We hire out mobility aids to hospitals, care homes and families, and every week we turn someone down because there's no lift where they live. I'd like us to have our own electric stair-climbing wheelchair: the user drives it about at home, and a trained carer goes along on every flight of stairs. Think 500 a year. It has to take riders up to 159 kg and stairs up to 35 degrees (175 mm rise, 250 mm going), at 20 steps a minute or better, and do 1,000 steps on a charge. Run it on 24 V like the rest of our fleet, with the stair drive rated at 200 W.

On the flat I want 5 km/h, through an 800 mm doorway, and it should turn right round in a space 2 m across. It must climb a 1 in 12 ramp and stand on one with the power off, rider aboard. Our drivers carry these in estate cars, so it has to fold without tools to within 1,300 x 800 x 700 mm. Aim for 46 kg empty, because two people lift it over the sill.

It'll get rained on, knocked against stair edges and handed to a new family every few weeks. The depot must be able to swap the battery by hand, and do repairs with ordinary tools and bearings from any stockist. Either the rider or the carer must be able to stop everything at once. How you build it and who makes what is up to you.

## Design

**What the rider and the stairs ask**

I size for a 159 kg rider on a 53 kg chair, since my parts list runs over the 46 kg aim. That is 212 kg, or 2,080 N. On 35 degrees the chair pulls back with 2,080 x sin 35 = 1,190 N. A 1 in 12 ramp asks 173 N, plus about 42 N of rolling resistance. The step's diagonal is 305 mm, which sets the length of whatever spans the nosings.

**Wheels for the hall, tracks for the flight**

A three-wheel cluster that steps from tread to tread needs wheel axes 305 apart, so it sweeps well over 400 mm and stands on one step at a time while the carer balances 2,080 N. Rubber tracks rest on several nosings. Mine run 717 mm between knee idler and drive pulley; 717 / 305 = 2.35, so at least two nosings carry in mid-flight.

Tracks alone would scrub at every turn indoors, about 0.7 x 2,080 x 0.717 / 4 = 260 N m. So the chair drives on four 254 mm wheels, and the tracks hang between them, 40 mm off the floor. Full-size castors in front would swing through rails and tracks. Omni wheels need no swing: five large and five small rollers, nested end in end, form one unbroken circle.

**Keeping the rider's weight above the lowest nosing**

The chair climbs backwards. With the seat level to its tracks it would pitch downstairs, so the track unit tilts against the chassis. A 6 kN self-locking screw actuator with 150 mm stroke does this; a hand crank would occupy the carer. Its lever about the tilt pivot grows from 126 mm to 198 mm at a stroke of 140, where the seat is reclined 12 degrees on a 35 degree stair.

The hardest moment is rearing up from the floor. The rider sits 129 mm ahead of the rear axle; with the chair's own weight taken at 200 mm, the moment is 305 N m. The nose, 541 mm ahead, presses with 564 N, and the actuator gives 564 x 652 / 126 = 2.9 kN.

The lowest carrying nosing is never nearer the knee than 717 - 305 = 412 mm. I estimate that the rider's plumb line meets the belt at 305 mm, still to be tested.

**Tilt pins in a fork**

A blocked track puts half the actuator's force, 3 kN, on each 16 mm C45 pin. Held only in the hinge cheeks outside the track, the pin would see 3,000 x 57.5 = 172 N m, or about 500 MPa where it is bored: past yield. A 4 mm lug inboard of each track makes a fork. The bored section now sees 31 N m / 341 mm³ = 91 MPa, where normalised C45 yields at about 305.

**Getting up the stairs on 200 W**

With a friction of 0.2 under the belts, the drive pulleys need (1,190 + 340) x 0.0323 = 49 N m. A 3,000 rpm motor through 80:1 gives 39 N m rated and 75 peak, at 37.5 rpm. That is 127 mm/s, or 25 steps a minute. A lower gear would cure the overload but lose the pace. So a quarter over the rating for the half minute of a flight stays open. A thermistor slows the motor before it overheats, but the heating over several flights in a row must be worked out. If it costs the pace, may the drive be rated above 200 W? One motor and a keyed 20 mm cross shaft drive both belts, so they can't run apart.

Polyethylene strips back the belts between the pulleys. On the stair side, gearbox and nose plates stay inside the belt's back, so stair edges meet rubber.

**Hub motors and brakes**

On the ramp each rear wheel needs 215 x 0.127 / 2 = 13.7 N m. Gearless hub motors give 19 rated and leave the space between the rails free; geared motors inboard would compete with the tracks for it. Each has a 30 N m spring-applied brake. The pair holds 60 / 0.127 = 472 N against 173. A hand lever on each frees the wheel for pushing.

**Folding as a four-bar linkage**

A cross-folding frame would have to fold the tracks too. Instead the back folds forward, and post, seat, strut and chassis form a linkage that lowers the seat on to the chassis in the same movement. The seat tips only about 3 degrees between the two positions and stands about 530 mm high in use. On each side a sprung pin rides up a 36 degree ramp and drops into two alloy steel latch plates, and a steel bar takes the upright back's push. One red bar frees both sides. Pushed from behind by accident, it would drop the seat under its rider. So on each side a detent pin goes through the hinge ears and the latch arm, and both pins must be drawn out before the bar will move. A kick of 500 N on the bar puts 500 x 26.4 / 12.1 = 1.1 kN on a pin. A latch that still rides on its ramp keeps its pin out. With the back folded, or short of the ramp, the pins do go in, and they then stop the back about 20 degrees short of upright.

**Making 500 a year**

At this volume a cast chassis wouldn't repay its tools. The frame is 6061 box section, sawn and TIG welded, with laser-cut plates. Pivot holes that must line up are reamed after welding. Posts, handle and seat frame are bent soft and then aged to T6.

Tools go where shape needs them. Hub shells and covers are gravity die cast in A356 and turned at the bearing seats. Caps and control housings are ABS mouldings with draft and even walls. Tyres are moulded, and roller treads are moulded on to glass-filled nylon cores. Shafts, axles and tilt pins are turned from C45; idlers are turned from acetal.

I buy the motor windings and magnets, brakes, gear motor, actuator, belts, joystick and the 540 Wh battery. Bearings are catalogue sizes: 6001, 6002, 6004, 6005, 608 and 696.

**Leads across moving joints**

Hub leads leave through the hollow axles and are potted there. Leads to the back loop about its pivot, so folding neither tightens nor slackens them. The climbing lead crosses near the tilt pivot, and the actuator's hangs in a free loop. Either stop button drops the relays and sets all three brakes.

**Assembly and service**

The welded, coated chassis comes first. The track unit is built apart, raised from below and pinned. Tray, controller, battery and footrest follow, then seat and back, then armrests, and last the wheels. The battery is held by two thumb screws and has one plug to pull. Belts are tensioned with jack screws at the tails.

**Check against the brief**

- Rider of 159 kg: the tilt pins hold by calculation, but the stair drive runs a quarter over its continuous rating, and its heating has to be worked out; the whole chair is to be tested with ballast.
- Stairs of 35 degrees: at least two nosings carry in mid-flight; stability, there and on the first and last steps, to be tested.
- One carer on every flight: missed at the top landing, until the chair has its support leg.
- 20 steps a minute: 25 at rated speed, to be tested fully laden.
- 1,000 steps: 312 W for 2.4 s is 0.21 Wh a step, so 540 Wh gives about 2,500 before losses in the battery; to be tested.
- 24 V and 200 W: met by the gear motor's rating, though the full load on 35 degrees asks about 250 W of it.
- 5 km/h: met, 6 km/h at 125 rpm.
- 800 mm doorway: met, 696 mm over the wheel domes.
- Turning in 2 m: met. The footrest sweeps 1.55 m, and shoes 110 mm beyond it 1.76 m.
- 1 in 12 ramp: met by calculation, climbing and holding.
- Folded size: met, about 1,160 x 696 x 616 mm, without tools.
- 46 kg: missed. I estimate 53 kg without the support leg asked for below, to be weighed; brakes, stops and pivots for the heavy rider take the difference. Nothing cheap saves 7 kg: may it weigh more, if the battery is lifted in separately?
- Battery swap by hand and stock bearings: met.
- Ordinary tools: missed at the hubs, rollers, belt idlers and drive shaft, whose bearings need a press; a hub's bonded dome must also be cut loose. May the depot exchange these complete, the drive shaft with its whole track unit, or will it buy a press?
- Stop for rider and carer: met, one button each.
- Rain and knocks: seals, glands, gaskets and scuff plates are in place; to be tested.
- A new family every few weeks: the cushions have a skin to wipe, and two pins set the handle to three heights; how the depot cleans belts and webbing between hires isn't settled yet.
- 500 a year: the processes are chosen for it, but work times, tool costs and the price of a chair aren't worked out.

**Tipping back, and a seat that could drop**

Weak spots remain. The chair rears to 12 degrees, and I estimate its balance at 14.5, so the carer must hold the handle. There is no support leg: at the top landing carers lower the chair over the last nosing, with up to about 800 N for the heaviest rider. That takes two people where the brief has one carer, so there the brief is missed. A powered, self-locking leg behind the rear wheels must catch the chair short of its balance and lower it over that nosing for a single carer. Its reach, load and room, at the first step and folded, have to be worked out, and it adds weight. The back's release bar is safe only while its two detent pins are in. Left hanging on their cords, they leave it open to a knock that could drop the seat under its rider. Pushed in too soon, they hold the back short of its latches, and the seat could drop just the same. Whoever unfolds the chair draws both out, raises the back until both latches drop, and pushes both in before anyone sits down. A label by the bar, not yet in the model, must say so. A label can be overlooked, so this hazard stays open until a catch that closes by itself, once both latches have dropped, replaces the loose pins. It has yet to be designed, and nobody should ride before it is in.

Neither the leg nor that catch is in the model that follows yet, and both hold up the chair's release: no rider before the catch, no stairs before the leg.

design.py (build123d, millimetres) builds the pieces and their assembly, and ends with product, the parts list, where each made piece names the folder of its shop programs. Its other words: bodies: what moves as one, the first standing still; joins: how the copies of a body hold; joints: a tree, each at 0 in the pose drawn; after: joints that move first; holds_by: the pair that keeps a setting, or hand, or load; stops: copies that meet at the end of a range; loops: pins that close a linkage; couples: gears, screws, belts and cables; rolls: how it runs on the floor; rocks: how it rocks; springs: their two ends; cables: drawn only; order: each copy with the way it comes from, and how far; show: about six seconds of the product at work; comes_out: pulls right out; along: threaded on before the wire is fixed; seat: steadied by a rider; carries: the load of its use; yearly: how many are made in a year; spec: the ratings, loads, sizes and flows of such a product; drives: what moves each axis; tools: tool points with their payload; unit: two parts of one bought reducer or screw. Part 1 of 5:

FILE: design.py
"""Folding stair-climbing wheelchair: two hub motors and two omni wheels for floors, a tilting pair of tracks for stairs.

The origin is on the floor under the middle of the rear axle, and the chair stands folded.
Most pieces lie in side view. Their frames have u forward, v up and w toward the rider's right (-y).
"""
import functools
import math

from build123d import *


# ---- Stock and common sizes
RAIL_H, RAIL_W, RAIL_WALL, RAIL_R = 40, 30, 2, 2.5
TUBE_D, TUBE_WALL = 20, 2.5  # seat frame, struts and back tubes
PLATE = 5  # welded aluminium plates
LUG = 4
BOARD = 9  # plywood behind the back cushion, and on the seat's tubes
PCB, BOARD_HOLE = 1.6, 3.2
SHELL = 2.5  # wall of the mouldings
ROOT_R = SHELL / 2  # inside corners of the mouldings
DRAFT = 1.5
SEAM = 3.5  # leg of the TIG seams that are left undressed
CLEAR = {3: 3.4, 4: 4.5, 5: 5.5, 6: 6.6, 8: 8.4}  # clearance holes
DOWEL_HOLE = {3: 2.97, 4: 3.97, 6: 5.97, 8: 7.97}  # reamed under size for pressed dowels
TAPPER, PILOT = 2.9, 2.3  # screws for plastics, and their holes
WASHER = 1.6
FOAM_DENSITY = 0.00011  # g/mm3
BUSH_D, BUSH_BORE = 12, 8.2  # acetal bushes on the M8 pivots
HINGE_BUSH_L, LINK_BUSH_L = 22, 21
PIVOT_HOLE = 8.1  # reamed for 8 mm bolts and pins that carry a moment
RIVET_D, RIVET_HEAD, RIVET_L = 7, 1, 11  # M5 rivet nuts in thin walls
FLUSH_D, FLUSH_L, CLINCH_D = 6, 10, 5.4  # flush M4 rivet nuts, and the holes of clinched standoffs
N7 = 0.01  # taken off the radius of a seat for a turning outer ring

# ---- Chassis
WHEEL_R, WHEELBASE = 127, 495
RAIL_Y, RAIL_Z = 225, 188  # widths across the chair
RAIL_REAR, RAIL_FRONT = -80, 605
RAIL_TOP, RAIL_IN, RAIL_OUT = RAIL_Z + RAIL_H / 2, RAIL_Y - RAIL_W / 2, RAIL_Y + RAIL_W / 2
CHEEK_IN, CHEEK_OUT = RAIL_IN - PLATE, RAIL_OUT + PLATE
CROSS_X = (-60, 165, 590)
THRUST_X, THRUST_W, THRUST_WALL = 420, 60, 2.5  # takes the actuator's push
PIN_D, BOSS_D = 16, 28  # front axle ends and tilt pins
AXLE_D, AXLE_FLATS = 20, 16  # rear axle ends
TORQUE_T, TORQUE_ARM, TORQUE_ANGLE = 8, 75, 165  # the steel plates that take the hub motors' and brakes' torque
FOLD = (-49, 290)  # pivot of the back
CHEEK_R, LATCH_SCREW_DROP, LATCH_DOWEL_DROP = 21, 29, 65
BACK_STOP, BACK_STOP_AT = (6, 16), (12, -30)  # the bar that the upright back bears on, from the pivot
STRUT_FOOT, STRUT_L, STRUT_LUG_R = (315, 229), 230, 12
BUFFER_X, BUFFER_D = 520, 20
FOOT_PIVOT, FOOT_L, FOOT_Y, FOOT_H, FOOT_T = (570, 220), 168, 185, 12, 2.5  # footrest
FOOT_HEEL, HEEL_STOP, FOOT_ARM_T = -14, 30, 8
GUARD_X, GUARD_T, GUARD_Z = (THRUST_X + THRUST_W / 2, CROSS_X[2] - RAIL_W / 2), 1.5, 172  # behind the heels
DRAIN_D = 7  # holes in the foot guard

# ---- Tray, battery and controller
TRAY_T, TRAY_Y, TRAY_Z = 2, 138, 166
TRAY_SCREW_Y = 120
BATTERY_X, BATTERY, BATTERY_RIBS, BATTERY_RIB_PITCH = -1, (74, 300, 110), 6, 48
BATTERY_SCREW_Z = 228
TAB_Y, TAB_W, TAB_TOP = 142, 40, 240  # the tray's tabs lie in guide grooves in the battery's ends
HOOD_X, HOOD, HOOD_T = 93, (98, 250, 110), 1.5
HOOD_BEND, HOOD_LIP, HOOD_SKIRT, GASKET, GASKET_T = 1.5, 22, 12, (8, 2), 3  # the foam is squeezed from 3 to 2
HOOD_SCREW_X, HOOD_LIP_Y = (-30, 30), 139
SLEEVE_END_D, GLAND_THREAD, GLAND_L = 11, 7, 22
GLANDS = [(-22, 32, 16), (22, 32, 16), (-22, 86, 16), (22, 86, 12)]  # in the left end wall: along the chair, above the tray, thread
DRIVER, DRIVER_PITCH, DRIVER_HOLES = (86, 76), 79, (78, 68)  # three like boards
MAIN = (86, 170)
LOW_POST, TALL_POST = 5, 50
DRIVER_PLUGS = {"motor": (0, 27), "harness": (0, -28), "sensors": (28.6, 26.6)}  # middles of the sockets on the boards
MAIN_PLUGS = {"battery": (-14, 76), "right": (-21, -76), "left": (22, 76), "climbing": (21, -76), "joystick": (28, -58), "actuator": (30, -26), "panel": (36, 58), "sensor": (-30, -58)}
KEY_PLUGS = {"lead": (-5.5, -9), "stick": (-5.5, 10), "stop": (14.5, -12)}
POWER_PLUG_H, SIGNAL_PLUG_H, KEY_PLUG_H, FUSES = 15, 7, 3.7, [(-14.2, 56), (20.8, 56)]
LEAD_D, THIN_LEAD_D, MOTOR_LEAD_D, BATTERY_LEAD_D = 4.5, 3, 8, 9
HUB_LEAD_Y, HUB_LEAD_BEND, COUPLING_D, COUPLING_L = 174, 3 * MOTOR_LEAD_D, 16, 50

# ---- Rear wheels: z runs outward from the middle of the tyre
REAR_Y, TYRE_W, TYRE_SHOULDER = 304, 50, 117
TYRE_HOLES, TYRE_HOLE_D, TYRE_HOLE_R, TYRE_WEB = 40, 11.5, 110, 4
RIM_R, FLANGE_R, BEVEL_R, FACE_Z = 93, 100, 89, 32
DOME_R, DOME_H, DOME_SEAT = 42, 12, 2
GATE_FLAT = 0.6  # from the dome's seat to the flat on its rim, which keeps the gate's vestige clear
ANVIL_D = 22  # under the dome: a sleeve backs the shell bearing's inner ring through it while the axle is pressed in
MAGNET_R, MAGNET_Z = 85, (-15, 13)
STATOR_R, STATOR_BORE, STACK, SLOTS, POLES = 78, 59, 22, 27, 30
SPIDER_Z, SPIDER_T, SPIDER_SEAT, SPIDER_LIP, STATOR_TAB = -1, 15, 22, 3.5, 4
BRAKE_R, BRAKE_T, BRAKE_SCREW_R, BRAKE_FLATS, BRAKE_BOSS_R = 63, 19, 56, 43, 24  # between wheel and chassis
RELEASE_R, RELEASE_SWING = 104, 20  # the lever that frees a brake by hand
COVER_T, COVER_SCREWS, COVER_SCREW_R = 3.5, 6, 89
INNER_BEARING_Z, OUTER_BEARING_Z, COVER_END, SEAL = -26, 16, -42, (35, 25, 5)
AXLE_END, AXLE_BORE, AXLE_BORE_L, AXLE_COLLAR = -114, 10, 97, 29
AXLE_MOUTH, POTTING_L = 13.5, 30  # the bore is flared at 60 degrees and potted round the lead
HALL_POST, HALL_POST_R, HALL_SPREAD = 16, 50, 30
PHASE_PITCH, PHASE_HOLE, HALL_PADS = 7.2, 2.7, {"lead": (0, 49), "winding": (0, 57.5)}

# ---- Omni wheels: x runs along a roller's spoke, y along its axis
FRONT_Y, ROLLERS = 295, 5
LARGE_R, LARGE_L, LARGE_RIBS = 35, 75, 9
SMALL_R, SMALL_L, SMALL_RIBS = 20, 66, 8
RIB_PITCH, RIB_W, RIB_DEPTH = 8.5, 5.4, 2.8
LARGE_AT, SMALL_AT = WHEEL_R - LARGE_R, WHEEL_R - SMALL_R
CORE_R, CUP_R, CORE_HUB, SMALL_CORE_R = 26.5, 24, 16.3, 10.5
FORK_T, PRONG, EAR_IN, EAR_OUT, ROLLER_SHIM = 10, 17, 34, 40, 0.8
SPACER_D, SPACER_BORE, SPACER_COLLAR = 8.5, 6.2, (12.5, 12)  # between the small rollers' inner rings
OMNI_HUB_R, OMNI_HUB_Z, HUB_PLATE_T = 21, (-20, 14), 2.5
FORK_SCREW_R, CAP_SCREW_R, TIP_SCREW_R = 29, 41, 66
CAP_FLAT, CAP_SKIRT, CAP_TOP, CAP_CROWN, CAP_SEAT = 55, 14, 37, 230, 30.5
CAP_SCREWS = (126, 198, 342)

# ---- Track unit: from the knee idler
KNEE, TRACK_DROOP, TAIL_ANGLE = (-175, 99), 1.5, 48
TRACK_Y, BEAM, BEAM_WALL, BEAM_R, SIDE_T = 150, 50, 2, 5, 4
DRIVE_U, TAIL_L = 716.6, 230  # the run suits an 810H belt
BELT_W, BELT_PITCH, PULLEY_TEETH = 38, 12.7, 16  # inner teeth ISO 5296 H
BELT_LAND, BELT_TOOTH, BELT_BACK, BELT_LUG, LUG_L = 0.7, 2.3, 3, 4.7, 17
PITCH_R, TAIL_PITCH_R = PULLEY_TEETH * BELT_PITCH / (2 * math.pi), 23.3
TAIL_V = TAIL_PITCH_R - PITCH_R
PULLEY_R, PULLEY_GROOVE, PULLEY_FLANK = PITCH_R - 1.372 / 2, (4.2, 2.6), 20  # ISO 5294 H: 63.31 outside; the groove's floor and depth
PULLEY_HOLES, PULLEY_HOLE_D, PULLEY_HOLE_R = 5, 12, 19.5
TILT = (63, 66)  # pivot of the track unit
TILT_LUG_R, TILT_LUG_GAP, TILT_LUG_LAND, TILT_LUG_TOE = 17, 4, 5, 6  # the tilt pins' inboard lugs: eye, room to the inner track plate, land for the seam, ends of the foot
HOLD_DOWN_R = TILT[1] - PITCH_R - BELT_BACK - BELT_LUG
HOLD_DOWN_HOLES, HOLD_DOWN_HOLE_D, HOLD_DOWN_HOLE_R = 6, 12.5, 17  # for lightness
BEAM_U, SIDE_END, TAIL_BEAM_U, TAIL_BEAM_H = (34, 683), 333, (-197, -34), 25
SIDE_IN, SIDE_OUT = TRACK_Y - BEAM / 2 - SIDE_T, TRACK_Y + BEAM / 2 + SIDE_T
TILT_LUG_IN = SIDE_IN - TILT_LUG_GAP - LUG
SPLICE_SCREWS, SCUFF_SCREWS, SCUFF_U, SCUFF_H, SCUFF_T = [(327, -14.5), (327, 14.5)], [(292, -15), (245, 15)], (232, 318), 42, 1.5
KNEE_PLATE_END, KNEE_PLATE_SCREWS = 60, [(50, -12), (50, 12)]  # behind the wheel
PLATE_WINDOWS, WINDOW_H = [(72, 166), (254, 283)], 26  # behind the wheel and under the scuff plate
STRIP_T, STRIP_W, STRIP_SCREWS, TAIL_STRIP_SCREWS = 4, 44, (70, 358, 646), (-150, -55)
STRIP_LIP, STRIP_GROOVE, STRIP_RAMP, STRIP_REACH = 3, BELT_W + 1, 30, 11  # lips guide the belt; ramps at the ends lead its teeth on
TAIL_STRIP_REACH = 3  # the first nosing of a flight bears here, so the beam backs the strip up to its ramp
IDLER_W, IDLER_FLANGE, IDLER_AXLE, IDLER_COLLAR, END_TAP, JACK_SEAT = 48, 3.5, 12, 15, 12, 5.5
TENSION_SCREW_U, TENSION_TAB_U, TENSION_T, TENSION_W, JACK_H = -170, -200, 4, 16, 12
ROOF_END, ROOF_ANGLE, ROOF_L, ROOF_R, ROOF_CURL, COVER_SHEET = (37, 82), 37, 180, 140, 26, 1.5
TIE_U, TIE_WALL, TIE_R, FRONT_TIE_U, SENSOR_PITCH = 203, 3, 4, 500, 30
NOSE_T, NOSE_R, NOSE_SCREW_R, SHAFT_D, SHAFT_TAP, PULLEY_W, FLANGE_T = 6, 33, 25.5, 20, 18, 41, 2  # the nose stays inside the belt's back
NOSE_IN = TRACK_Y - BEAM / 2 - NOSE_T
GEARBOX_W, GEARBOX_R, WORM_RATIO, SPUR_RATIO = 76, 32, 20, 4
SPUR_CENTRES, SPUR_ANGLE, SPUR_Z, WORM_CENTRES, WORM_Z = 35, 155, (-42, -17), 25, -56
KEY, KEY_DEEP, KEYWAY_DEEP, SHAFT_KEY_L, HUB_KEY_L = 6, 3.5, 2.8, 32, 16  # DIN 6885 A
EYE, ACTUATOR_ANGLE, ACTUATOR_L, STROKE, EYE_W, EYE_PIN = (250, 0), 18.5, 310, 150, 25, 10

# ---- Back frame: from the fold pivot; the upper post from its kink
FOLDED, UNFOLD = 2, 88
POST_H, POST_R, POST_V, POST_START, KINK_U, KINK, KINK_R, UPPER_L = 45, 4, 10, 22, 260, 18, 135, 375
SEAT_PIVOT = (236, 16)
EAR_W = 8.5  # the ears' middles, each side of the post's
LATCH_PIN, LATCH_PIVOT, RELEASE_BAR, LATCH_SWING = (-29, 27), (-21, 36), (2, 49), 34
LATCH_T, LATCH_PLATE_T, BAR_D = 4, 3, 12
LATCH_RAMP = ((34, -25), (41.8, -9))  # foot and crest, as radius and degrees before the notch: the pin climbs at 36 degrees
LATCH_PEGS, PEG_D = ((17, 13), (-28, 17)), 3  # the spring hooks on these: one through the ears, one in the latch arm
CATCH, CATCH_L = (-10.5, 42), 25  # a detent pin through the ears blocks each latch arm; its cord is left off
LATCH_Y = RAIL_Y - EAR_W + PLATE / 2 + 0.5  # inner face of a latch arm
BACK_TUBES, BACK_TUBE_V, BACK_SCREW_Y, BACK_BOARD_U, CUSHION_Y = (100, 255), 9, 140, (64, 276), 185
BOW_U, BOW_W, BOW_T, BOW_RISE = 76, 25, 3, 34
ARM_PIVOT, ARM_BRACKET_TILT, ARM_BRACKET_W, ARM_BRACKET_T, ARM_PLATE_T, KNUCKLE_T = (152, -35.5), -10, 35, 5, 8, 20
ARM_STOP_R, ARM_STOP_FACES, ARM_STOP_BACK = (15, 27), (150, 214), -34  # the block that the armrest bears on, up and level
ARM_ROOT_U, ARM_EYE_R, ARM_GAP = (-62, 17), 17, 25  # the plate's foot on the post, its eye, and the fork's width
ARM_BRACKET_TOP, ARM_BRACKET_END = 52, -17
ARM_SLEEVE_D, ARM_COLLAR_D, ARM_COLLAR_L, ARM_WASHER_D, ARM_WASHER_T, ARM_SPRING_T = 14, 18, 12, 28, 0.8, 1.4
ARM_OUT = RAIL_OUT + ARM_GAP
ARM_Y = ARM_OUT - ARM_WASHER_T - KNUCKLE_T / 2
ARM_U, ARM_V, ARM_H, ARM_W, ARM_WALL, ARM_R, PAD_H, PAD_W = (24, 293), -9, 25, 25, 2, 2.5, 13.5, 38
TANG_L, TANG_PLAY, TANG_PIN_U, PLUG_R = 70, 0.2, 55, 4  # the knuckle's tang fills the tube
LIFT_PIVOT, PAWL_PIVOT, PAWL_STOP = (305, 42.5), (333, 50), (343, 33)
LIFT_T, LIFT_H, LIFT_L, LIFT_HEAD, LIFT_SWING, PAWL_SWING = 12, 28, 207, 14, 90, 8
LIFT_CHEEK_T, LIFT_GAP, LIFT_SLEEVE_D = 6, 12.6, 10  # steel sleeves through both cheeks carry arm and pawl
LIFT_OUT, LIFT_SCREWS, LIFT_CHEEK_U = LIFT_GAP / 2 + LIFT_CHEEK_T, [(-33, -7), (-33, 7)], 291
GRIP_U, GRIP_W = (-212, -111), 24
LIFT_WINDOW, LIFT_WINDOW_U = (40, 16), (-181, -134)  # in the arm under its grip, for lightness
CAP_U, CAP_V, CAP_W = (350, 379), (-25.6, 61), 36.6
CAP_WALL, CAP_WEB_V, CAP_MOUTH, CAP_STOP_V, CAP_RIB = 2.8, (23, 24.4), 4, 14, 1.5  # a web behind the post, and a rib that stops on its end
HANDLE_D, HANDLE_WALL, HANDLE_V, HANDLE_U, HANDLE_KINK, HANDLE_REACH, HANDLE_R = 22, 2.5, -7, (170, 389), 17, 169, 55
HANDLE_TRAVEL, LOCK_U, LOCK_D, SLIDER_T, POST_SCREW_V = 120, 367, 6, 4, 12
FOAM_D, FOAM_START, FOAM_STRETCH = 32, 84, 1

# ---- Seat
SEAT_Y, SEAT_Z, SEAT_FRONT, SEAT_R, SEAT_REAR = 199, 253, 612, 50, 238
SEAT_SCREW_X, CUSHION_H, WELT = (280, 520), 38, 3
SEAT_BOARD_T, SEAT_REBATE, SEAT_PAD_END = 15, 20, 525  # the board is rebated to sink between the tubes, and ahead of the sitter to clear the strut
LAP_U, LAP_W, LAP_T, LAP_FRONT, LAP_SPARE = 30, 38, 1.5, -21, 160  # lap belt, up the posts; its spare length lies folded
LAP_PLATE_T, LAP_BAR = 2.5, (-18, -13)  # its steel end plates, and the bar that the webbing is sewn round

# ---- Joystick and carer's panel: z from the seam of the two shells
STICK_AT, STICK_U, STICK_W, STICK_R = (349, 38), (-37, 82), 66, 24
STICK_TOP, STICK_BELLY, STICK_WELL, WELL_END = 15, 11, 35, 22
STICK_BOSSES = [(x, y) for x in (-22, 68) for y in (-19, 19)]
STICK_FEET, STICK_STRAP_U, STRAP_T, STRAP_W = [(-10, -8), (-10, 8)], (253, 272), 4, 30
STICK_KEYS_U, STICK_HOLE, STICK_SIDE_SCREW = 45, 36, (2, -22)
STICK_STOP, STOP_HOLE = (3, -22), 16.2  # the rider's stop and power button, on the inner side
PANEL_LEAN, PANEL_FRONT, PANEL_BACK, PANEL_KEYS_V, STOP_AT = 5, 19, 15, 47, (56, 35)
PANEL_BOSSES = [(-20, 18), (20, 18), (-33, 67), (33, 67)]
KEYS, KEY_D, KEY_BOARD, KEY_DEPTH, MAT, MAT_T = [(x, y) for x in (-5, 11) for y in (-8, 8)], 9, (38, 50), 9, (38, 33), 1.5
KEY_SCREWS = [(x, y) for x in (-11, 11) for y in (-20.5, 20.5)]
LAMPS, LAMP_D = [(-14.5, 4.5 * (k - 2.5)) for k in range(6)], 3  # four for the charge left, one for stair mode, one for a fault
KEY_FENCE, FENCE_TIP, FENCE_BITE = (35, 29), 1, 0.35  # a rib round keys and lamps presses the mat on the board
TAPE_T, TAPE_GAP = 1, 0.7  # foam tape in the shells' seams, free and squeezed; the screws' bosses set the gap
VENT_D, VENT_T, SADDLE_X = 14, 0.3, 20  # water-repellent mesh behind the sounders' holes; ribs that clamp the panel on the handle

RIGHT, LEFT = SIDES = (1, -1)
BOTTOM = (Align.CENTER, Align.CENTER, Align.MIN)
TOP = (Align.CENTER, Align.CENTER, Align.MAX)


# ======== Drawing aids
def polar(radius, angle, centre=(0, 0)):
    return centre[0] + radius * math.cos(math.radians(angle)), centre[1] + radius * math.sin(math.radians(angle))


def turned(point, angle, centre=(0, 0)):
    """A point of a frame that stands at centre and is turned by angle. A corner's radius is kept."""
    return (*polar(math.hypot(*point[:2]), math.degrees(math.atan2(point[1], point[0])) + angle, centre), *point[2:])


def between(point, origin):
    return point[0] - origin[0], point[1] - origin[1]


def rounded_path(corners, radii, closed):
    """Lines through the corners, joined by arcs of the radii."""
    stops = []
    for k, (corner, radius) in enumerate(zip(corners, radii)):
        if not radius:
            stops.append((corner, None, corner))
            continue
        back, on = (corners[k - 1] - corner).normalized(), (corners[(k + 1) % len(corners)] - corner).normalized()
        half = math.radians(back.get_angle(on)) / 2
        reach = radius / math.tan(half)
        stops.append((corner + back * reach, corner + (back + on).normalized() * (radius / math.sin(half) - radius), corner + on * reach))
    edges = []
    for (start, middle, end), after in zip(stops, stops[1:] + [stops[0] if closed else None]):
        if middle is not None:
            edges.append(Edge.make_three_point_arc(start, middle, end))
        if after and (after[0] - end).length > 1e-5:
            edges.append(Edge.make_line(end, after[0]))
    return Wire(edges)


def outline(*corners):
    """A face from corners (x, y) or (x, y, radius)."""
    if sum(a[0] * b[1] - a[1] * b[0] for a, b in zip(corners, corners[1:] + corners[:1])) < 0:
        corners = corners[::-1]
    return Face(rounded_path([Vector(*c[:2]) for c in corners], [c[2] if len(c) > 2 else 0 for c in corners], True))


def mirrored(*corners):
    """The corners, and their images across the x axis."""
    return (*corners, *((c[0], -c[1], *c[2:]) for c in corners[::-1] if c[1]))


def section(*corners):
    """A half section (radius, z), to be revolved about z."""
    return Plane.XZ * outline(*corners)


def bent_strip(points, thickness, radius):
    """Edge view of a bent sheet. One face runs through the points, and the metal lies to its left."""
    ways = [(Vector(*b) - Vector(*a)).normalized() for a, b in zip(points, points[1:])]
    near, far = [], []
    for point, before, after in zip(points, ways[:1] + ways, ways + ways[-1:]):
        turn = before.cross(after).Z
        across = Vector(-before.Y - after.Y, before.X + after.X) * (thickness / (1 + before.dot(after)))
        radii = (0, 0) if abs(turn) < 1e-6 else (radius + thickness, radius) if turn > 0 else (radius, radius + thickness)
        near.append((*point, radii[0]))
        far.append((point[0] + across.X, point[1] + across.Y, radii[1]))
    return outline(*near, *far[::-1])


def holes(diameter, points, mode=Mode.SUBTRACT):
    """Circles in the open sketch."""
    with Locations(*points):
        Circle(diameter / 2, mode=mode)


def drill(diameter, depth, points, way=(0, 0, -1)):
    """Holes in the open part, from the points along way."""
    with Locations(*[Plane(point, z_dir=way) for point in points]):
        Cylinder(diameter / 2, depth, align=BOTTOM, mode=Mode.SUBTRACT)


def box_section(width, height, wall, radius):
    with BuildSketch(mode=Mode.PRIVATE) as profile:
        RectangleRounded(width, height, radius)
        RectangleRounded(width - 2 * wall, height - 2 * wall, max(radius - wall, 0.5), mode=Mode.SUBTRACT)
    return profile.sketch


def ring(outside, inside):
    return Face(Wire.make_circle(outside / 2), [Wire.make_circle(inside / 2)])


def sleeve(outside, inside, length, edge=0.0):
    """A plain ring that stands on z = 0."""
    with BuildPart(mode=Mode.PRIVATE) as part:
        extrude(ring(outside, inside), length)
        if edge:
            chamfer(part.edges().filter_by(GeomType.CIRCLE), edge)
    return part.part


def bent_tube(corners, radius, profile):
    """The profile swept through the corners; its x lies along the piece's z where the first leg allows."""
    corners = [Vector(*c) for c in corners]
    path = rounded_path(corners, [0, *[radius] * (len(corners) - 2), 0], False)
    return Solid.sweep((Plane(corners[0], x_dir=(0, 0, 1), z_dir=corners[1] - corners[0]) * profile).face(), path, transition=Transition.ROUND)


# ======== Frames
SIDE_VIEW = Location(Plane.XZ)


def frame(parent, point, angle=0.0, w=0.0):
    return parent * Location((*point[:2], w), (0, 0, angle))


def facing(parent, point, w, side):
    """A place w from the middle on that side, with its z pointing outward."""
    return parent * Location((*point[:2], side * w), (0, 0 if side == RIGHT else 180, 0))


def pointing(parent, point, way):
    return parent * Location(Plane(point, z_dir=way))


def seen_from(parent, place):
    """Where a place lies in another frame."""
    return tuple((parent.inverse() * place).position)[:2]


FLIP = Rot(0, 180, 0)
TRACK = frame(SIDE_VIEW, KNEE, -TRACK_DROOP)
TAIL = frame(TRACK, (0, 0), -TAIL_ANGLE)
ROOF = frame(TRACK, ROOF_END, -ROOF_ANGLE)
DRIVE = frame(TRACK, (DRIVE_U, 0))
ACTUATOR = frame(TRACK, EYE, ACTUATOR_ANGLE + TRACK_DROOP)
BACK = frame(SIDE_VIEW, FOLD, FOLDED)
UPPER = frame(BACK, (KINK_U, POST_V), KINK)
ARM = frame(UPPER, ARM_PIVOT, -KINK - FOLDED)
ARM_BRACKET = frame(UPPER, ARM_PIVOT, ARM_BRACKET_TILT)
HANDLE_TIP = polar(HANDLE_REACH, HANDLE_KINK, (HANDLE_U[1], HANDLE_V))
PANEL = frame(UPPER, HANDLE_TIP, PANEL_LEAN - KINK - FOLDED) * Rot(0, 90, 0)
STICK = frame(ARM, STICK_AT, w=ARM_Y) * Rot(-90, 0, 0)
TILT_AT = seen_from(SIDE_VIEW, frame(TRACK, TILT))
ROD_EYE = seen_from(SIDE_VIEW, frame(ACTUATOR, (ACTUATOR_L, 0)))
SEAT_AT = seen_from(SIDE_VIEW, frame(BACK, SEAT_PIVOT))
STRUT_HEAD = (STRUT_FOOT[0] + STRUT_L, STRUT_FOOT[1])


# ======== Standard parts
BUTTON = {3: (5.7, 1.65, 2), 4: (7.6, 2.2, 2.5), 5: (9.5, 2.75, 3), 6: (10.5, 3.3, 4), 8: (14, 4.4, 5)}  # head, height, key
COUNTERSUNK = {4: 8.96, 5: 11.2}
NUTS = {5: (8, 2.7), 6: (10, 7), 8: (13, 9.2), 12: (18, 13.9), 16: (24, 8), 20: (30, 10)}  # across flats, height
WASHERS = {5: (5.3, 10, 1), 6: (6.4, 12, 1.6), 8: (8.4, 16, 1.6), 12: (13, 24, 2.5), 16: (17, 30, 3), 20: (21, 37, 3)}
BEARINGS = {608: (8, 22, 7), 696: (6, 15, 5), 6001: (12, 28, 8), 6002: (15, 32, 9), 6004: (20, 42, 12), 6005: (25, 47, 12)}


def hexagon(flats):
    return outline(*[polar(flats / math.sqrt(3), a) for a in range(0, 360, 60)])


@functools.cache
def make_button_screw(d, length):
    head, height, key = BUTTON[d]
    with BuildPart() as screw:
        revolve(section((0, -length), (d / 2 - 0.5, -length), (d / 2, 0.5 - length), (d / 2, 0), (head / 2, 0), (head / 2, 0.15 * height), (0.4 * head, 0.8 * height, 0.3 * head), (0.22 * head, height), (0, height)), Axis.Z)
        extrude(Pos(0, 0, height) * hexagon(key), -0.6 * height, mode=Mode.SUBTRACT)
    return screw.part


@functools.cache
def make_countersunk_screw(d, length):
    head = COUNTERSUNK[d]
    with BuildPart() as screw:
        revolve(section((0, -length), (d / 2, -length), (d / 2, (d - head) / 2), (head / 2, 0), (0, 0)), Axis.Z)
        extrude(hexagon(BUTTON[d][2]), -2, mode=Mode.SUBTRACT)
    return screw.part


@functools.cache
def make_tapping_screw(length):
    with BuildPart() as screw:
        revolve(section((0, -length), (0.3, -length), (TAPPER / 2, 2.3 - length), (TAPPER / 2, 0), (2.75, 0), (2.75, 1.4), (1.8, 2.4), (0, 2.4)), Axis.Z)
    return screw.part


def make_hexagon_screw(d, length):
    with BuildPart() as screw:
        extrude(hexagon(NUTS[d][0]), 0.7 * d)
        Cylinder(d / 2, length, align=TOP)
    return screw.part


def make_flush_nut():  # its countersunk rim and its upset bulge are left off
    with BuildPart() as nut:
        revolve(section((2, 0), (FLUSH_D / 2 + 0.04, 0), (FLUSH_D / 2 + 0.04, -RAIL_WALL), (FLUSH_D / 2 - 0.3, -FLUSH_L), (2, -FLUSH_L)), Axis.Z)
    return nut.part


def make_rivet_nut():  # its upset bulge is left off
    with BuildPart() as nut:
        revolve(section((2.5, RIVET_HEAD), (5, RIVET_HEAD), (5, 0), (RIVET_D / 2 + 0.04, 0), (RIVET_D / 2 + 0.04, -RAIL_WALL), (RIVET_D / 2 - 0.3, -RIVET_L), (2.5, -RIVET_L)), Axis.Z)
    return nut.part


@functools.cache
def make_nut(d):
    flats, height = NUTS[d]
    with BuildPart() as nut:
        extrude(hexagon(flats), height if d in (5, 16, 20) else 0.74 * height)
        Cylinder(0.46 * flats, height, align=BOTTOM)
        Hole(d / 2)
    return nut.part


@functools.cache
def make_washer(d):
    bore, outside, thickness = WASHERS[d]
    return sleeve(outside, bore, thickness)


def make_dowel(d, length):
    with BuildPart() as dowel:
        Cylinder(d / 2, length, align=BOTTOM)
        chamfer(dowel.edges().filter_by(GeomType.CIRCLE), d / 12)
    return dowel.part


def make_headed_pin(d, length, head):
    with BuildPart() as pin:
        revolve(section((0, -length), (d / 2 - 1, -length), (d / 2, 1 - length), (d / 2, 0), (head / 2, 0), (head / 2, 3.5, 2), (0, 3.5)), Axis.Z)
    return pin.part


def race(number):
    bore, outside, _ = BEARINGS[number]
    return bore + 0.32 * (outside - bore)


@functools.cache
def make_inner_ring(number):
    return sleeve(race(number), BEARINGS[number][0], BEARINGS[number][2])


@functools.cache
def make_outer_ring(number):
    return sleeve(BEARINGS[number][1], race(number) + 0.6, BEARINGS[number][2])


def make_key(length):
    with BuildPart() as key:
        with BuildSketch(Plane.ZX):
            SlotOverall(length, KEY)
        extrude(amount=KEY)
    return key.part


def make_standoff(height, stud):
    with BuildPart() as standoff:
        extrude(hexagon(5.5), height)
        Cylinder(1.5, stud, align=TOP)
        drill(3, min(height - 0.5, 7), [(0, 0, height)])
    return standoff.part


def make_grommet(hole, bore, wall):
    with BuildPart() as grommet:
        revolve(section((bore / 2, 2), (hole / 2 + 2, 2), (hole / 2 + 2, 0), (hole / 2, 0), (hole / 2, -wall), (hole / 2 + 0.6, -wall), (hole / 2, -wall - 2), (bore / 2, -wall - 2)), Axis.Z)
    return grommet.part


def keyseat(radius, z, length):
    """Seat for a key on the +y side of a shaft along z, in the open part."""
    with Locations((0, radius - KEY_DEEP, z)):
        add(make_key(length), mode=Mode.SUBTRACT)


def spanner_flats(across, z, length):
    """Two flats from z upward on a shaft along z, in the open part."""
    with Locations(*[(side * (across / 2 + 2), 0, z) for side in SIDES]):
        Box(4, across, length, align=BOTTOM, mode=Mode.SUBTRACT)


def keyway(bore):
    """A bore with its keyway to DIN 6885 toward +y, in the open sketch."""
    Circle(bore / 2, mode=Mode.SUBTRACT)
    Rectangle(KEY, bore / 2 + KEYWAY_DEEP, align=(Align.CENTER, Align.MIN), mode=Mode.SUBTRACT)


# ======== Chassis: welded aluminium
def box_tube(width, height, wall, radius, length):
    """A length of box section along z, about its middle."""
    with BuildPart() as tube:
        extrude(box_section(width, height, wall, radius), length / 2, both=True)
    return tube.part


def make_side_rail():
    return box_tube(RAIL_W, RAIL_H, RAIL_WALL, RAIL_R, RAIL_FRONT - RAIL_REAR)


def make_front_member():
    return box_tube(RAIL_W, RAIL_H, RAIL_WALL, RAIL_R, 2 * RAIL_IN)


def make_rear_member():
    return cross_member(2 * CHEEK_IN)


def make_middle_member():
    return cross_member(2 * RAIL_IN)


def cross_member(length):
    with BuildPart() as member:
        extrude(box_section(RAIL_W, RAIL_H, RAIL_WALL, RAIL_R), length / 2, both=True)
        drill(RIVET_D, 4, [(0, RAIL_H / 2, side * TRAY_SCREW_Y) for side in SIDES], (0, -1, 0))
    return member.part


def make_thrust_member():
    return box_tube(THRUST_W, RAIL_H, THRUST_WALL, TIE_R, 2 * RAIL_IN)


TORQUE_PIN = polar(TORQUE_ARM, TORQUE_ANGLE, (0, WHEEL_R))


def make_hinge_cheek():
    """Carries the rear axle, the tilt pin and the back's pivot. The pins' holes are reamed in line on the welded frame."""
    (x, z), (tx, tz), r = FOLD, TILT_AT, CHEEK_R
    with BuildPart() as cheek:
        with BuildSketch():
            add(outline((x - r, z + r, r), (x + r, z + r, r), (x + r, RAIL_TOP, 10), (24, RAIL_TOP - 6, 8), (24, WHEEL_R - 28, 24), (tx - 19, tz - 17, 16), (tx - 19, tz + 12, 16), (x - r - 20, RAIL_TOP - 2, 10), (x - r, RAIL_TOP + 4, 10)))
            add(outline((-60, 158, 6), (-26, 158, 6), (-26, 126, 6), (-60, 138, 6)), mode=Mode.SUBTRACT)
            add(outline((-22, RAIL_Z - 13, 6), (12, RAIL_Z - 13, 6), (12, RAIL_Z + 8, 6), (-22, RAIL_Z + 8, 6)), mode=Mode.SUBTRACT)  # welded to the rail all round
            holes(PIVOT_HOLE, [FOLD, TORQUE_PIN])
            holes(CLEAR[6], [(x, z - LATCH_SCREW_DROP)])
            holes(DOWEL_HOLE[8], [(x, z - LATCH_DOWEL_DROP)])
            holes(PIN_D, [TILT_AT])
            holes(AXLE_D + 0.3, [(0, WHEEL_R)])
        extrude(amount=PLATE / 2, both=True)
    return cheek.part


def make_tilt_lug():
    """Carries the tilt pin's inner end, so that each track lies in a fork. It is welded behind and under the rear member, and reamed in line with the cheeks."""
    (back, under), r = between((CROSS_X[0] - RAIL_W / 2, RAIL_Z - RAIL_H / 2), TILT_AT), TILT_LUG_R
    top, front = under + RAIL_H - TILT_LUG_LAND, back + RAIL_W - TILT_LUG_LAND
    toes = (front, under - TILT_LUG_TOE), (back - TILT_LUG_TOE, top)
    tangents = [polar(r, math.degrees(math.atan2(z, x) - side * math.acos(r / math.hypot(x, z)))) for (x, z), side in zip(toes, SIDES)]
    with BuildPart() as part:
        with BuildSketch():
            add(outline((back, top), (back, under, RAIL_R), (front, under), (*toes[0], 3), *tangents, (*toes[1], 3)))
            Circle(r)
            holes(PIN_D, [(0, 0)])
        extrude(amount=LUG / 2, both=True)
    return part.part


def make_front_axle_plate():
    top = RAIL_Z + 10 - WHEEL_R
    with BuildPart() as plate:
        with BuildSketch():
            add(outline((-16, -20, 16), (16, -20, 16), (36, top, 5), (-36, top, 5)))
            add(outline((-8, 22, 5), (8, 22, 5), (17, top - 12, 5), (-17, top - 12, 5)), mode=Mode.SUBTRACT)
            holes(PIN_D + 0.3, [(0, 0)])
        extrude(amount=PLATE / 2, both=True)
    return plate.part


def make_axle_boss():
    return sleeve(BOSS_D, PIN_D + 0.3, RAIL_W, 0.5)


def make_rear_boss():
    return sleeve(BOSS_D + AXLE_D - PIN_D, AXLE_D + 0.3, RAIL_W, 0.5)


def lug(reach, half, nose, hole, thickness):
    """An eye at the origin, with its foot reach below."""
    with BuildPart() as part:
        with BuildSketch():
            add(outline((-half, -reach), (half, -reach), (nose, 0), (nose, nose, nose), (-nose, nose, nose), (-nose, 0)) if half != nose else outline((-half, -reach), (half, -reach), (nose, nose, nose), (-nose, nose, nose)))
            holes(hole, [(0, 0)])
        extrude(amount=thickness / 2, both=True)
    return part.part


def make_strut_lug():
    return lug(STRUT_FOOT[1] - RAIL_TOP, STRUT_LUG_R, STRUT_LUG_R, CLEAR[8], LUG)


def make_rod_lug():
    reach, low = THRUST_X - THRUST_W / 2 - ROD_EYE[0], RAIL_Z - ROD_EYE[1]
    with BuildPart() as part:
        with BuildSketch():
            add(outline((reach, low - 17), (reach, low + 17), (-14, 12, 11), (-14, -13, 11)))
            holes(EYE_PIN + 0.2, [(0, 0)])
        extrude(amount=NOSE_T / 2, both=True)
    return part.part


def make_eye_lug():
    return lug(EYE[0] - TIE_U - BEAM / 2, 20, 14, EYE_PIN + 0.2, NOSE_T)


def make_footrest_lug():
    with BuildPart() as part:
        with BuildSketch():
            add(outline((-FOOT_H, -FOOT_H, 4), (32, -FOOT_H), (32, -4, 3), (6, 11, 8), (-FOOT_H, 11, 10)))
            holes(CLEAR[8], [(0, 0)])
        extrude(amount=LUG / 2, both=True)
    return part.part


def make_footrest():
    """A folded pan with a heel stop, between two arms. It lies upside down on the chassis, and flips forward until the arms meet the front member."""
    toe = FOOT_HEEL - FOOT_L
    with BuildPart() as rest:
        extrude(bent_strip([(toe, FOOT_H), (toe, -FOOT_H), (FOOT_HEEL, -FOOT_H), (FOOT_HEEL, -FOOT_H - HEEL_STOP)], FOOT_T, 3), FOOT_Y - FOOT_ARM_T, both=True)
        with BuildSketch(Plane.XZ.offset(FOOT_H)):  # drain holes
            with Locations((FOOT_HEEL - FOOT_L / 2, 0)):
                with GridLocations(50, 50, 3, 7):
                    Circle(6)
        extrude(amount=FOOT_T, both=True, mode=Mode.SUBTRACT)
    return rest.part


def make_footrest_arm():
    toe = FOOT_HEEL - FOOT_L
    with BuildPart() as arm:
        with BuildSketch():
            add(outline((toe, -FOOT_H, 5), (FOOT_H - 2, -FOOT_H, 10), (FOOT_H - 2, FOOT_H, 11), (toe, FOOT_H, 2)))
            holes(BUSH_BORE, [(0, 0)])
        extrude(amount=FOOT_ARM_T / 2, both=True)
    return arm.part


def make_foot_guard():
    """Closes the chassis behind the footrest, over belts, pulleys and drive shaft. Its drain holes keep a finger out."""
    with BuildPart() as guard:
        with BuildSketch():
            Rectangle(GUARD_X[1] - GUARD_X[0], 2 * CHEEK_IN)
            with GridLocations(40, 40, 3, 10):
                Circle(DRAIN_D / 2, mode=Mode.SUBTRACT)
        extrude(amount=GUARD_T)
    return guard.part


def make_latch_plate():
    """The latch pin rides up the ramp and drops between the teeth. The window holds the back stop."""
    reach, notch = math.hypot(*LATCH_PIN), math.degrees(math.atan2(LATCH_PIN[1], LATCH_PIN[0])) + FOLDED + UNFOLD
    ramp = [(*polar(radius, notch + angle), 3) for radius, angle in LATCH_RAMP]
    teeth = [turned(p, notch) for p in ((reach + 2.2, -4.5), (reach - 4.3, -4.05, 3.5), (reach - 4.3, 4.1, 3.5), (reach + 2.2, 4.1), (reach + 1.2, 9.5, 1), (reach - 1, 11.5))]
    foot = -LATCH_DOWEL_DROP - 9
    with BuildPart() as plate:
        with BuildSketch():
            add(outline((-20, 20, 19), (-21, -10, 6), *ramp, *teeth, (-9, foot, 8), (9, foot, 8), (CHEEK_R, -44, 10), (CHEEK_R, -16, 10), (19, -8, 10), (19, 20, 19)))
            holes(PIVOT_HOLE, [(0, 0)])
            holes(6, [(0, -LATCH_SCREW_DROP)])
            holes(8, [(0, -LATCH_DOWEL_DROP)])
            with Locations((BACK_STOP_AT[0] - 0.1, BACK_STOP_AT[1])):
                Rectangle(BACK_STOP[0] + 0.2, BACK_STOP[1] + 0.2, mode=Mode.SUBTRACT)
        extrude(amount=LATCH_PLATE_T / 2, both=True)
    return plate.part


def make_back_stop():
    """Lies in both latch plates' windows, shut in by the cheeks."""
    with BuildPart() as stop:
        Box(*BACK_STOP, RAIL_W - 0.2)
    return stop.part


def make_buffer():
    with BuildPart() as buffer:
        Cone(BUFFER_D / 2, BUFFER_D / 2 - 2, STRUT_FOOT[1] - TUBE_D / 2 - RAIL_TOP, align=BOTTOM)
    return buffer.part


# ======== Tray, battery and controller
DRIVER_POSTS = [(HOOD_X + i * DRIVER_HOLES[0] / 2, k * DRIVER_PITCH + j * DRIVER_HOLES[1] / 2) for k in (-1, 0, 1) for i in (-1, 1) for j in (-1, 1)]
MAIN_HOLES = (DRIVER_HOLES[0], 2 * DRIVER_PITCH - DRIVER_HOLES[1])
MAIN_POSTS = [p for p in DRIVER_POSTS if abs(p[1]) == MAIN_HOLES[1] / 2]
DRIVER_Z = TRAY_Z + LOW_POST
MAIN_Z = DRIVER_Z + PCB + TALL_POST
TRAY_RIM = RAIL_TOP + RIVET_HEAD
HOOD_SCREWS = [(x, -side * HOOD_LIP_Y) for side in SIDES for x in HOOD_SCREW_X]

def make_tray():
    """Slung between two cross members; its tabs hold the battery."""
    rear, front, floor = CROSS_X[0] + RAIL_W / 2 + 1, CROSS_X[1] - RAIL_W / 2 - 1, TRAY_Z - TRAY_T
    tab_y = TAB_Y + TRAY_T
    with BuildPart() as tray:
        extrude(Plane.XZ * bent_strip([(rear - RAIL_W, TRAY_RIM), (rear, TRAY_RIM), (rear, floor), (front, floor), (front, TRAY_RIM), (front + RAIL_W, TRAY_RIM)], TRAY_T, 2), TRAY_Y, both=True)
        extrude(Plane.YZ.offset(BATTERY_X) * bent_strip([(-tab_y, TAB_TOP), (-tab_y, floor), (tab_y, floor), (tab_y, TAB_TOP)], TRAY_T, 2), TAB_W / 2, both=True)
        drill(CLEAR[5], 3, [(x, side * TRAY_SCREW_Y, TRAY_RIM + TRAY_T) for x in CROSS_X[:2] for side in SIDES])
        drill(CLEAR[6], 2 * tab_y, [(BATTERY_X, -tab_y, BATTERY_SCREW_Z)], (0, 1, 0))
        drill(CLINCH_D, 3, [(*p, TRAY_Z) for p in DRIVER_POSTS])
        with BuildSketch(Plane.XY.offset(TRAY_Z)):  # water drains from under the battery
            with Locations((BATTERY_X, 0)), GridLocations(0, 92, 1, 3):
                RectangleRounded(54, 80, 8)
        extrude(amount=-TRAY_T, mode=Mode.SUBTRACT)
    return tray.part


def make_controller_wall():
    """An end of the controller's box, welded all round. Its lip takes the hood's screws, outside the seal."""
    (long, wide, high), t = HOOD, HOOD_T
    end = wide / 2
    with BuildPart() as wall:
        extrude(Plane.YZ * bent_strip([(end, 0), (end, high - t), (end + HOOD_LIP, high - t)], t, HOOD_BEND), long / 2 - t, both=True)
        drill(CLINCH_D, t, [(x, HOOD_LIP_Y, high) for x in HOOD_SCREW_X])
        for x, z, thread in GLANDS:
            drill(thread + 0.2, t, [(x, end, z)], (0, -1, 0))
    return wall.part


def make_controller_side():
    with BuildPart() as side:
        with BuildSketch():
            Rectangle(HOOD[1] + GASKET[0], HOOD[2], align=(Align.CENTER, Align.MIN))
        extrude(amount=HOOD_T / 2, both=True)
    return side.part


def make_controller_hood():
    """A lid with a drip skirt at front and back; z from the top of the walls."""
    half, top = HOOD[0] / 2 + GASKET[0] / 2 + HOOD_T, GASKET[1] + HOOD_T
    with BuildPart() as hood:
        extrude(Plane.XZ * bent_strip([(half, top - HOOD_SKIRT), (half, top), (-half, top), (-half, top - HOOD_SKIRT)], HOOD_T, HOOD_BEND), HOOD[1] / 2 + HOOD_LIP, both=True)
        drill(CLEAR[4], HOOD_T, [(*p, top) for p in HOOD_SCREWS])
    return hood.part


def make_hood_gasket():
    (long, wide, _), (band, squeezed) = HOOD, GASKET
    with BuildPart() as gasket:
        with BuildSketch(Plane.XY.offset(squeezed)):
            Rectangle(long + band / 2, wide + 2 * band)
            Rectangle(long - 3 * band / 2, wide, mode=Mode.SUBTRACT)
        extrude(amount=-GASKET_T)
    return gasket.part


def make_clinch_nut():  # its body stops the hood on the foam
    with BuildPart() as nut:
        revolve(section((2, GASKET[1]), (3.95, GASKET[1]), (3.95, 0), (CLINCH_D / 2, 0), (CLINCH_D / 2, -0.9), (2, -0.9)), Axis.Z)
    return nut.part


def make_gland(thread, lead_d, socket=0):
    """Drawn with its seal closed on the lead. socket: takes the end of a conduit."""
    with BuildPart() as gland:
        extrude(hexagon(thread + 3), 4)
        revolve(section((0, -GLAND_THREAD), (thread / 2, -GLAND_THREAD), (thread / 2, 10), (thread / 2 + 1.5, 10), (thread / 2 + 1.5, GLAND_L, 2.5), (0, GLAND_L)), Axis.Z)
        drill(lead_d + 0.1, GLAND_L + GLAND_THREAD, [(0, 0, GLAND_L)])
        if socket:
            drill(socket, 6, [(0, 0, GLAND_L)])
    return gland.part


def make_gland_nut(thread):
    with BuildPart() as nut:
        extrude(hexagon(thread + 6), 5)
        Hole(thread / 2)
    return nut.part


def pegs(plug, columns, angle=0):
    """Where a Mega-Fit header's two pegs enter the board."""
    return [turned((side * (2.85 * columns + 2.32), -2.33), angle, plug) for side in SIDES]


def circuit_board(size, points, peg_holes=()):
    with BuildPart() as board:
        with BuildSketch():
            RectangleRounded(*size, 2)
            holes(BOARD_HOLE, points)
            if peg_holes:
                holes(3, peg_holes)
        extrude(amount=PCB)
    return board.part


def corners(size):
    return [(i * size[0] / 2, j * size[1] / 2) for i in (-1, 1) for j in (-1, 1)]


def make_driver_board():
    return circuit_board(DRIVER, corners(DRIVER_HOLES), pegs(DRIVER_PLUGS["motor"], 5, 180) + pegs(DRIVER_PLUGS["harness"], 4))


def make_main_board():
    return circuit_board(MAIN, corners(MAIN_HOLES), pegs(MAIN_PLUGS["battery"], 3, 180) + [peg for name in ("right", "left", "climbing") for peg in pegs(MAIN_PLUGS[name], 4)] + FUSES)


def make_key_board():
    return circuit_board(KEY_BOARD, KEY_SCREWS)


BATTERY_SOCKET = (16, 92)  # on the left end: along the chair, above the tray
CHARGE_Z, CHARGE_D, CHARGE_BORE, CHARGE_PROUD = 80, 23, 19.2, 4  # XLR socket in the middle of the rear face, reached between the tails


def make_battery():
    long, wide, high = BATTERY
    with BuildPart() as battery:
        Box(long, wide, high, align=BOTTOM)
        fillet(battery.edges(), 5)
        for z, size in ((high - 10, (40, 2, 9)), (high - 27, (36, 1, 18))):  # the charge gauge's window, and the recess for the rating plate
            with Locations((0, -wide / 2, z)):
                Box(*size, mode=Mode.SUBTRACT)
        extrude(Plane.YZ.offset(-long / 2) * Pos(0, CHARGE_Z) * Face(Wire.make_circle(CHARGE_D / 2)), -CHARGE_PROUD)
        drill(CHARGE_BORE, 18, [(-long / 2 - CHARGE_PROUD, 0, CHARGE_Z)], (1, 0, 0))
        with Locations(*[(side * long / 2, (k - (BATTERY_RIBS - 1) / 2) * BATTERY_RIB_PITCH, high / 2) for side in SIDES for k in range(BATTERY_RIBS)]):  # the case is ribbed
            Box(3, BATTERY_RIB_PITCH / 2, high - 20, mode=Mode.SUBTRACT)
        for side in SIDES:
            groove = outline(*[(side * y, z) for y, z in ((TAB_Y - 3, 0), (TAB_Y, 3), (TAB_Y, TAB_TOP - TRAY_Z + 0.5), (wide, TAB_TOP - TRAY_Z + 0.5), (wide, 0))])
            extrude(Plane.YZ * groove, TAB_W / 2 + 0.5, both=True, mode=Mode.SUBTRACT)
            drill(6, 14, [(0, side * TAB_Y, BATTERY_SCREW_Z - TRAY_Z)], (0, -side, 0))
        with Locations(Plane((BATTERY_SOCKET[0], wide / 2, BATTERY_SOCKET[1]), z_dir=(0, 1, 0))):  # WS24 socket
            Cylinder(12, 8, align=BOTTOM)
    return battery.part


def make_charging_cap():  # its tether is left off
    with BuildPart() as cap:
        revolve(section((0, 3), (13, 3, 1.5), (13, 0), (CHARGE_BORE / 2 + 0.2, 0), (CHARGE_BORE / 2, -6), (0, -6)), Axis.Z)
    return cap.part


def make_low_standoff():  # its head, which sinks flush into the sheet, is left off
    with BuildPart() as standoff:
        Cylinder(CLINCH_D / 2 + 0.04, TRAY_T + LOW_POST, align=BOTTOM)
        drill(3, LOW_POST, [(0, 0, TRAY_T + LOW_POST)])
    return standoff.part


def make_lead_coupling():  # plug and socket as one sleeve round an unbroken lead
    with BuildPart() as coupling:
        revolve(section(*mirrored((MOTOR_LEAD_D / 2 + 0.1, COUPLING_L / 2), (MOTOR_LEAD_D / 2 + 1.5, COUPLING_L / 2), (COUPLING_D / 2, COUPLING_L / 2 - 12))), Axis.Z)
    return coupling.part


def make_battery_plug():  # its long cord grip is left off
    with BuildPart() as plug:
        revolve(section((12, 1), (14.5, 1), (14.5, 12), (11, 12), (11, 22), (7, 26), (0, 26), (0, 8), (12, 8)), Axis.Z)
    return plug.part


def make_thumb_screw():
    with BuildPart() as screw:
        revolve(section((0, -12), (3, -12), (3, 0), (6, 0), (6, 6), (11, 8), (11, 14, 2), (0, 14)), Axis.Z)
    return screw.part


# ======== Rear wheels: gearless hub motors
HALF_TYRE = TYRE_W / 2
HALL_HOLES = [polar(HALL_POST_R, 90 + side * HALL_SPREAD) for side in SIDES]
BRAKE_HOLES = [polar(BRAKE_SCREW_R, a) for a in (60, 180, 300)]
COVER_HOLES = [polar(COVER_SCREW_R, k * 360 / COVER_SCREWS) for k in range(COVER_SCREWS)]
MAGNET_SEAT = MAGNET_R - 0.04  # the shell is shrunk on the magnet ring
SPIDER_R = STATOR_BORE + 0.045  # and the stator on its spider
SPIDER_BORE, HUB_KEY_Z = SPIDER_SEAT - 0.03, SPIDER_Z + 0.3 + HUB_KEY_L / 2
BOSS_R, BOSS_Z, BALANCE_MARK = 22, OUTER_BEARING_Z, polar(93, 107)


def tyre_body(inset):
    with BuildPart(mode=Mode.PRIVATE) as tyre:
        with BuildSketch(Plane.XZ):
            with BuildLine():
                Polyline((TYRE_SHOULDER - inset, -HALF_TYRE), (RIM_R + 0.02, -HALF_TYRE), (RIM_R + 0.02, HALF_TYRE), (TYRE_SHOULDER - inset, HALF_TYRE))
                ThreePointArc((TYRE_SHOULDER - inset, HALF_TYRE), (WHEEL_R - inset, 0), (TYRE_SHOULDER - inset, -HALF_TYRE))
            make_face()
        revolve(axis=Axis.Z)
    return tyre.part


def make_tyre():
    skin = tyre_body(-1) - tyre_body(1.2)
    groove = skin & (Pos(122, 0, 8) * Rot(0, 0, 62) * Box(13, 1.4, HALF_TYRE, align=BOTTOM))
    with BuildPart() as tyre:
        add(tyre_body(0))
        with PolarLocations(0, TYRE_HOLES, start_angle=180 / TYRE_HOLES):
            add([groove.solid(), groove.mirror(Plane.XY).solid()], mode=Mode.SUBTRACT)
        for side in SIDES:
            drill(TYRE_HOLE_D, HALF_TYRE - TYRE_WEB / 2, [(*polar(TYRE_HOLE_R, k * 360 / TYRE_HOLES), side * HALF_TYRE) for k in range(TYRE_HOLES)], (0, 0, -side))
    return tyre.part


def hub_shell_body():
    seat, floor = BEARINGS[6002][1] / 2 - N7, OUTER_BEARING_Z + BEARINGS[6002][2]
    with BuildPart() as shell:
        revolve(section((0, FACE_Z - DOME_SEAT), (DOME_R, FACE_Z - DOME_SEAT), (DOME_R, FACE_Z), (BEVEL_R, FACE_Z), (FLANGE_R, 27.5), (FLANGE_R, HALF_TYRE), (RIM_R, HALF_TYRE), (RIM_R, -HALF_TYRE),
                        (MAGNET_R + 0.5, -HALF_TYRE), (MAGNET_SEAT, 0.5 - HALF_TYRE), (MAGNET_SEAT, MAGNET_Z[1]), (MAGNET_R - 1.5, MAGNET_Z[1]), (MAGNET_R - 2.2, 27.5, 3), (46, 27.5, 10), (42, 26, 10), (BOSS_R + 0.3, 26, 2), (BOSS_R, BOSS_Z),
                        (seat + 0.5, BOSS_Z), (seat, BOSS_Z + 0.5), (seat, floor), (13, floor), (13, floor + 1.3), (0, floor + 1.3)), Axis.Z)
        drill(5, 3.5, [(*BALANCE_MARK, FACE_Z)])
    return shell.part


def make_hub_shell():
    with BuildPart() as shell:
        add(hub_shell_body())
        drill(ANVIL_D, FACE_Z - BOSS_Z, [(0, 0, FACE_Z)])
        drill(4, 11, [(*p, -HALF_TYRE) for p in COVER_HOLES], (0, 0, 1))
    return shell.part


def hub_cover_body():
    seat, inner, outer = BEARINGS[6005][1] / 2 - N7, -HALF_TYRE, -HALF_TYRE - COVER_T
    top, bore, root = INNER_BEARING_Z + BEARINGS[6005][2], SEAL[0] / 2, outer - 3
    with BuildPart() as cover:
        revolve(section((bore + 0.5, COVER_END), (BRAKE_BOSS_R - 1, COVER_END), (BRAKE_BOSS_R, COVER_END + 1), (BRAKE_BOSS_R + 0.2, root), (31, outer), (FLANGE_R, outer), (FLANGE_R, inner), (MAGNET_SEAT - 0.03, inner), (MAGNET_SEAT - 0.03, inner + 3.5),
                        (MAGNET_SEAT - 0.5, inner + 4), (81, inner + 4), (80.5, inner, 2), (29, inner, 3), (28, top), (seat + 0.5, top), (seat, top - 0.5), (seat, INNER_BEARING_Z), (bore, INNER_BEARING_Z), (bore, COVER_END + 0.5)), Axis.Z)
        for side in SIDES:  # flats that turn the brake's disc, with a lead-in
            flat = outline(*[(side * x, z) for x, z in ((BRAKE_FLATS / 2 - 1, COVER_END), (BRAKE_FLATS / 2, COVER_END + 1), (BRAKE_FLATS / 2 + 0.2, root), (30, root), (30, COVER_END))])
            extrude(Plane.XZ * flat, 15, both=True, mode=Mode.SUBTRACT)
    return cover.part


def make_hub_cover():
    with BuildPart() as cover:
        add(hub_cover_body())
        drill(CLEAR[4], COVER_T, [(*p, -HALF_TYRE) for p in COVER_HOLES])
    return cover.part


AXLE_SHOULDER, CABLE_SLOT = CHEEK_OUT + TORQUE_T - REAR_Y, (-27, -2.5)
AXLE_FLARE = [(AXLE_MOUTH / 2, AXLE_END), (AXLE_BORE / 2, AXLE_END + (AXLE_MOUTH - AXLE_BORE) / 2 / math.tan(math.radians(30)))]


def make_hub_axle():
    collar, journal, seat, r = INNER_BEARING_Z + BEARINGS[6005][2], BEARINGS[6005][0] / 2, SPIDER_SEAT / 2, AXLE_D / 2
    with BuildPart() as axle:
        revolve(section((0, 25.5), (7, 25.5), (7.5, 25), (7.5, OUTER_BEARING_Z), (seat - 0.6, OUTER_BEARING_Z), (seat, OUTER_BEARING_Z - 0.6), (seat, SPIDER_Z), (AXLE_COLLAR / 2, SPIDER_Z), (AXLE_COLLAR / 2, collar), (journal, collar),
                        (journal, AXLE_SHOULDER + 0.7), (journal - 0.4, AXLE_SHOULDER), (r, AXLE_SHOULDER), (r, AXLE_END + 1.2), (r - 1.2, AXLE_END),
                        *AXLE_FLARE, (AXLE_BORE / 2, AXLE_END + AXLE_BORE_L), (0, AXLE_END + AXLE_BORE_L + 0.3 * AXLE_BORE)), Axis.Z)
        spanner_flats(AXLE_FLATS, AXLE_END, AXLE_SHOULDER - AXLE_END)
        with BuildSketch(Plane.ZX):  # the lead's way out
            with Locations((sum(CABLE_SLOT) / 2, 0)):
                SlotOverall(CABLE_SLOT[1] - CABLE_SLOT[0], AXLE_BORE)
        extrude(amount=AXLE_COLLAR, mode=Mode.SUBTRACT)
        keyseat(seat, HUB_KEY_Z, HUB_KEY_L)
    return axle.part


def make_axle_potting():
    """Seals the lead in the axle, and keeps it off the steel where it bends toward x."""
    top, corner = AXLE_END + POTTING_L, HUB_LEAD_Y - REAR_Y
    way = rounded_path([Vector(0, 0, top), Vector(0, 0, corner), Vector(2 * HUB_LEAD_BEND, 0, corner)], [0, HUB_LEAD_BEND, 0], False)
    with BuildPart() as potting:
        revolve(section((0, AXLE_END), *AXLE_FLARE, (AXLE_BORE / 2, top), (0, top)), Axis.Z)
        sweep(Pos(0, 0, top) * Face(Wire.make_circle(MOTOR_LEAD_D / 2)), way, mode=Mode.SUBTRACT)
    return potting.part


def make_torque_plate(stock=0.0):
    """Keyed on the axle's flats and pinned to the chassis; it carries the brake. stock: what is left on the flats, to be broached."""
    with BuildPart() as plate:
        with BuildSketch():
            Circle(20)
            for angle, reach in ((TORQUE_ANGLE, TORQUE_ARM), (TORQUE_ANGLE + 120, BRAKE_SCREW_R), (TORQUE_ANGLE - 120, BRAKE_SCREW_R)):
                SlotCenterPoint(polar(reach / 2, angle), polar(reach, angle), 18 if reach == TORQUE_ARM else 14)
            with BuildSketch(mode=Mode.SUBTRACT):
                Circle(AXLE_D / 2 + 0.15)
                Rectangle(AXLE_FLATS + 0.06 - 2 * stock, 2 * AXLE_D, mode=Mode.INTERSECT)
            holes(5, [turned(p, TORQUE_ANGLE - 180) for p in BRAKE_HOLES])
            holes(DOWEL_HOLE[8], [polar(TORQUE_ARM, TORQUE_ANGLE)])
        extrude(amount=TORQUE_T / 2, both=True)
    return plate.part


def make_stator_spider():
    """The stator is pressed on up to the lip, and its tab in the groove times it to the Hall board."""
    lip, bore = STACK / 2 - SPIDER_Z, SPIDER_BORE / 2
    with BuildPart() as spider:
        revolve(section((bore + 0.5, 0), (SPIDER_R - 0.8, 0), (SPIDER_R, 0.8), (SPIDER_R, lip), (STATOR_BORE + SPIDER_LIP, lip), (STATOR_BORE + SPIDER_LIP, SPIDER_T), (bore, SPIDER_T), (bore, 0.5)), Axis.Z)
        with BuildSketch():
            Rectangle(KEY, bore + KEYWAY_DEEP, align=(Align.CENTER, Align.MIN))
            with PolarLocations(0, 6, start_angle=30):
                add(outline(*mirrored((*polar(22, 18), 4), (*polar(51, 24), 6), (54, 0, 30))))
            holes(STATOR_TAB, [(0, -STATOR_BORE)], Mode.ADD)
        extrude(amount=SPIDER_T, mode=Mode.SUBTRACT)
        drill(3, 8, [(*p, 0) for p in HALL_HOLES], (0, 0, 1))
    return spider.part
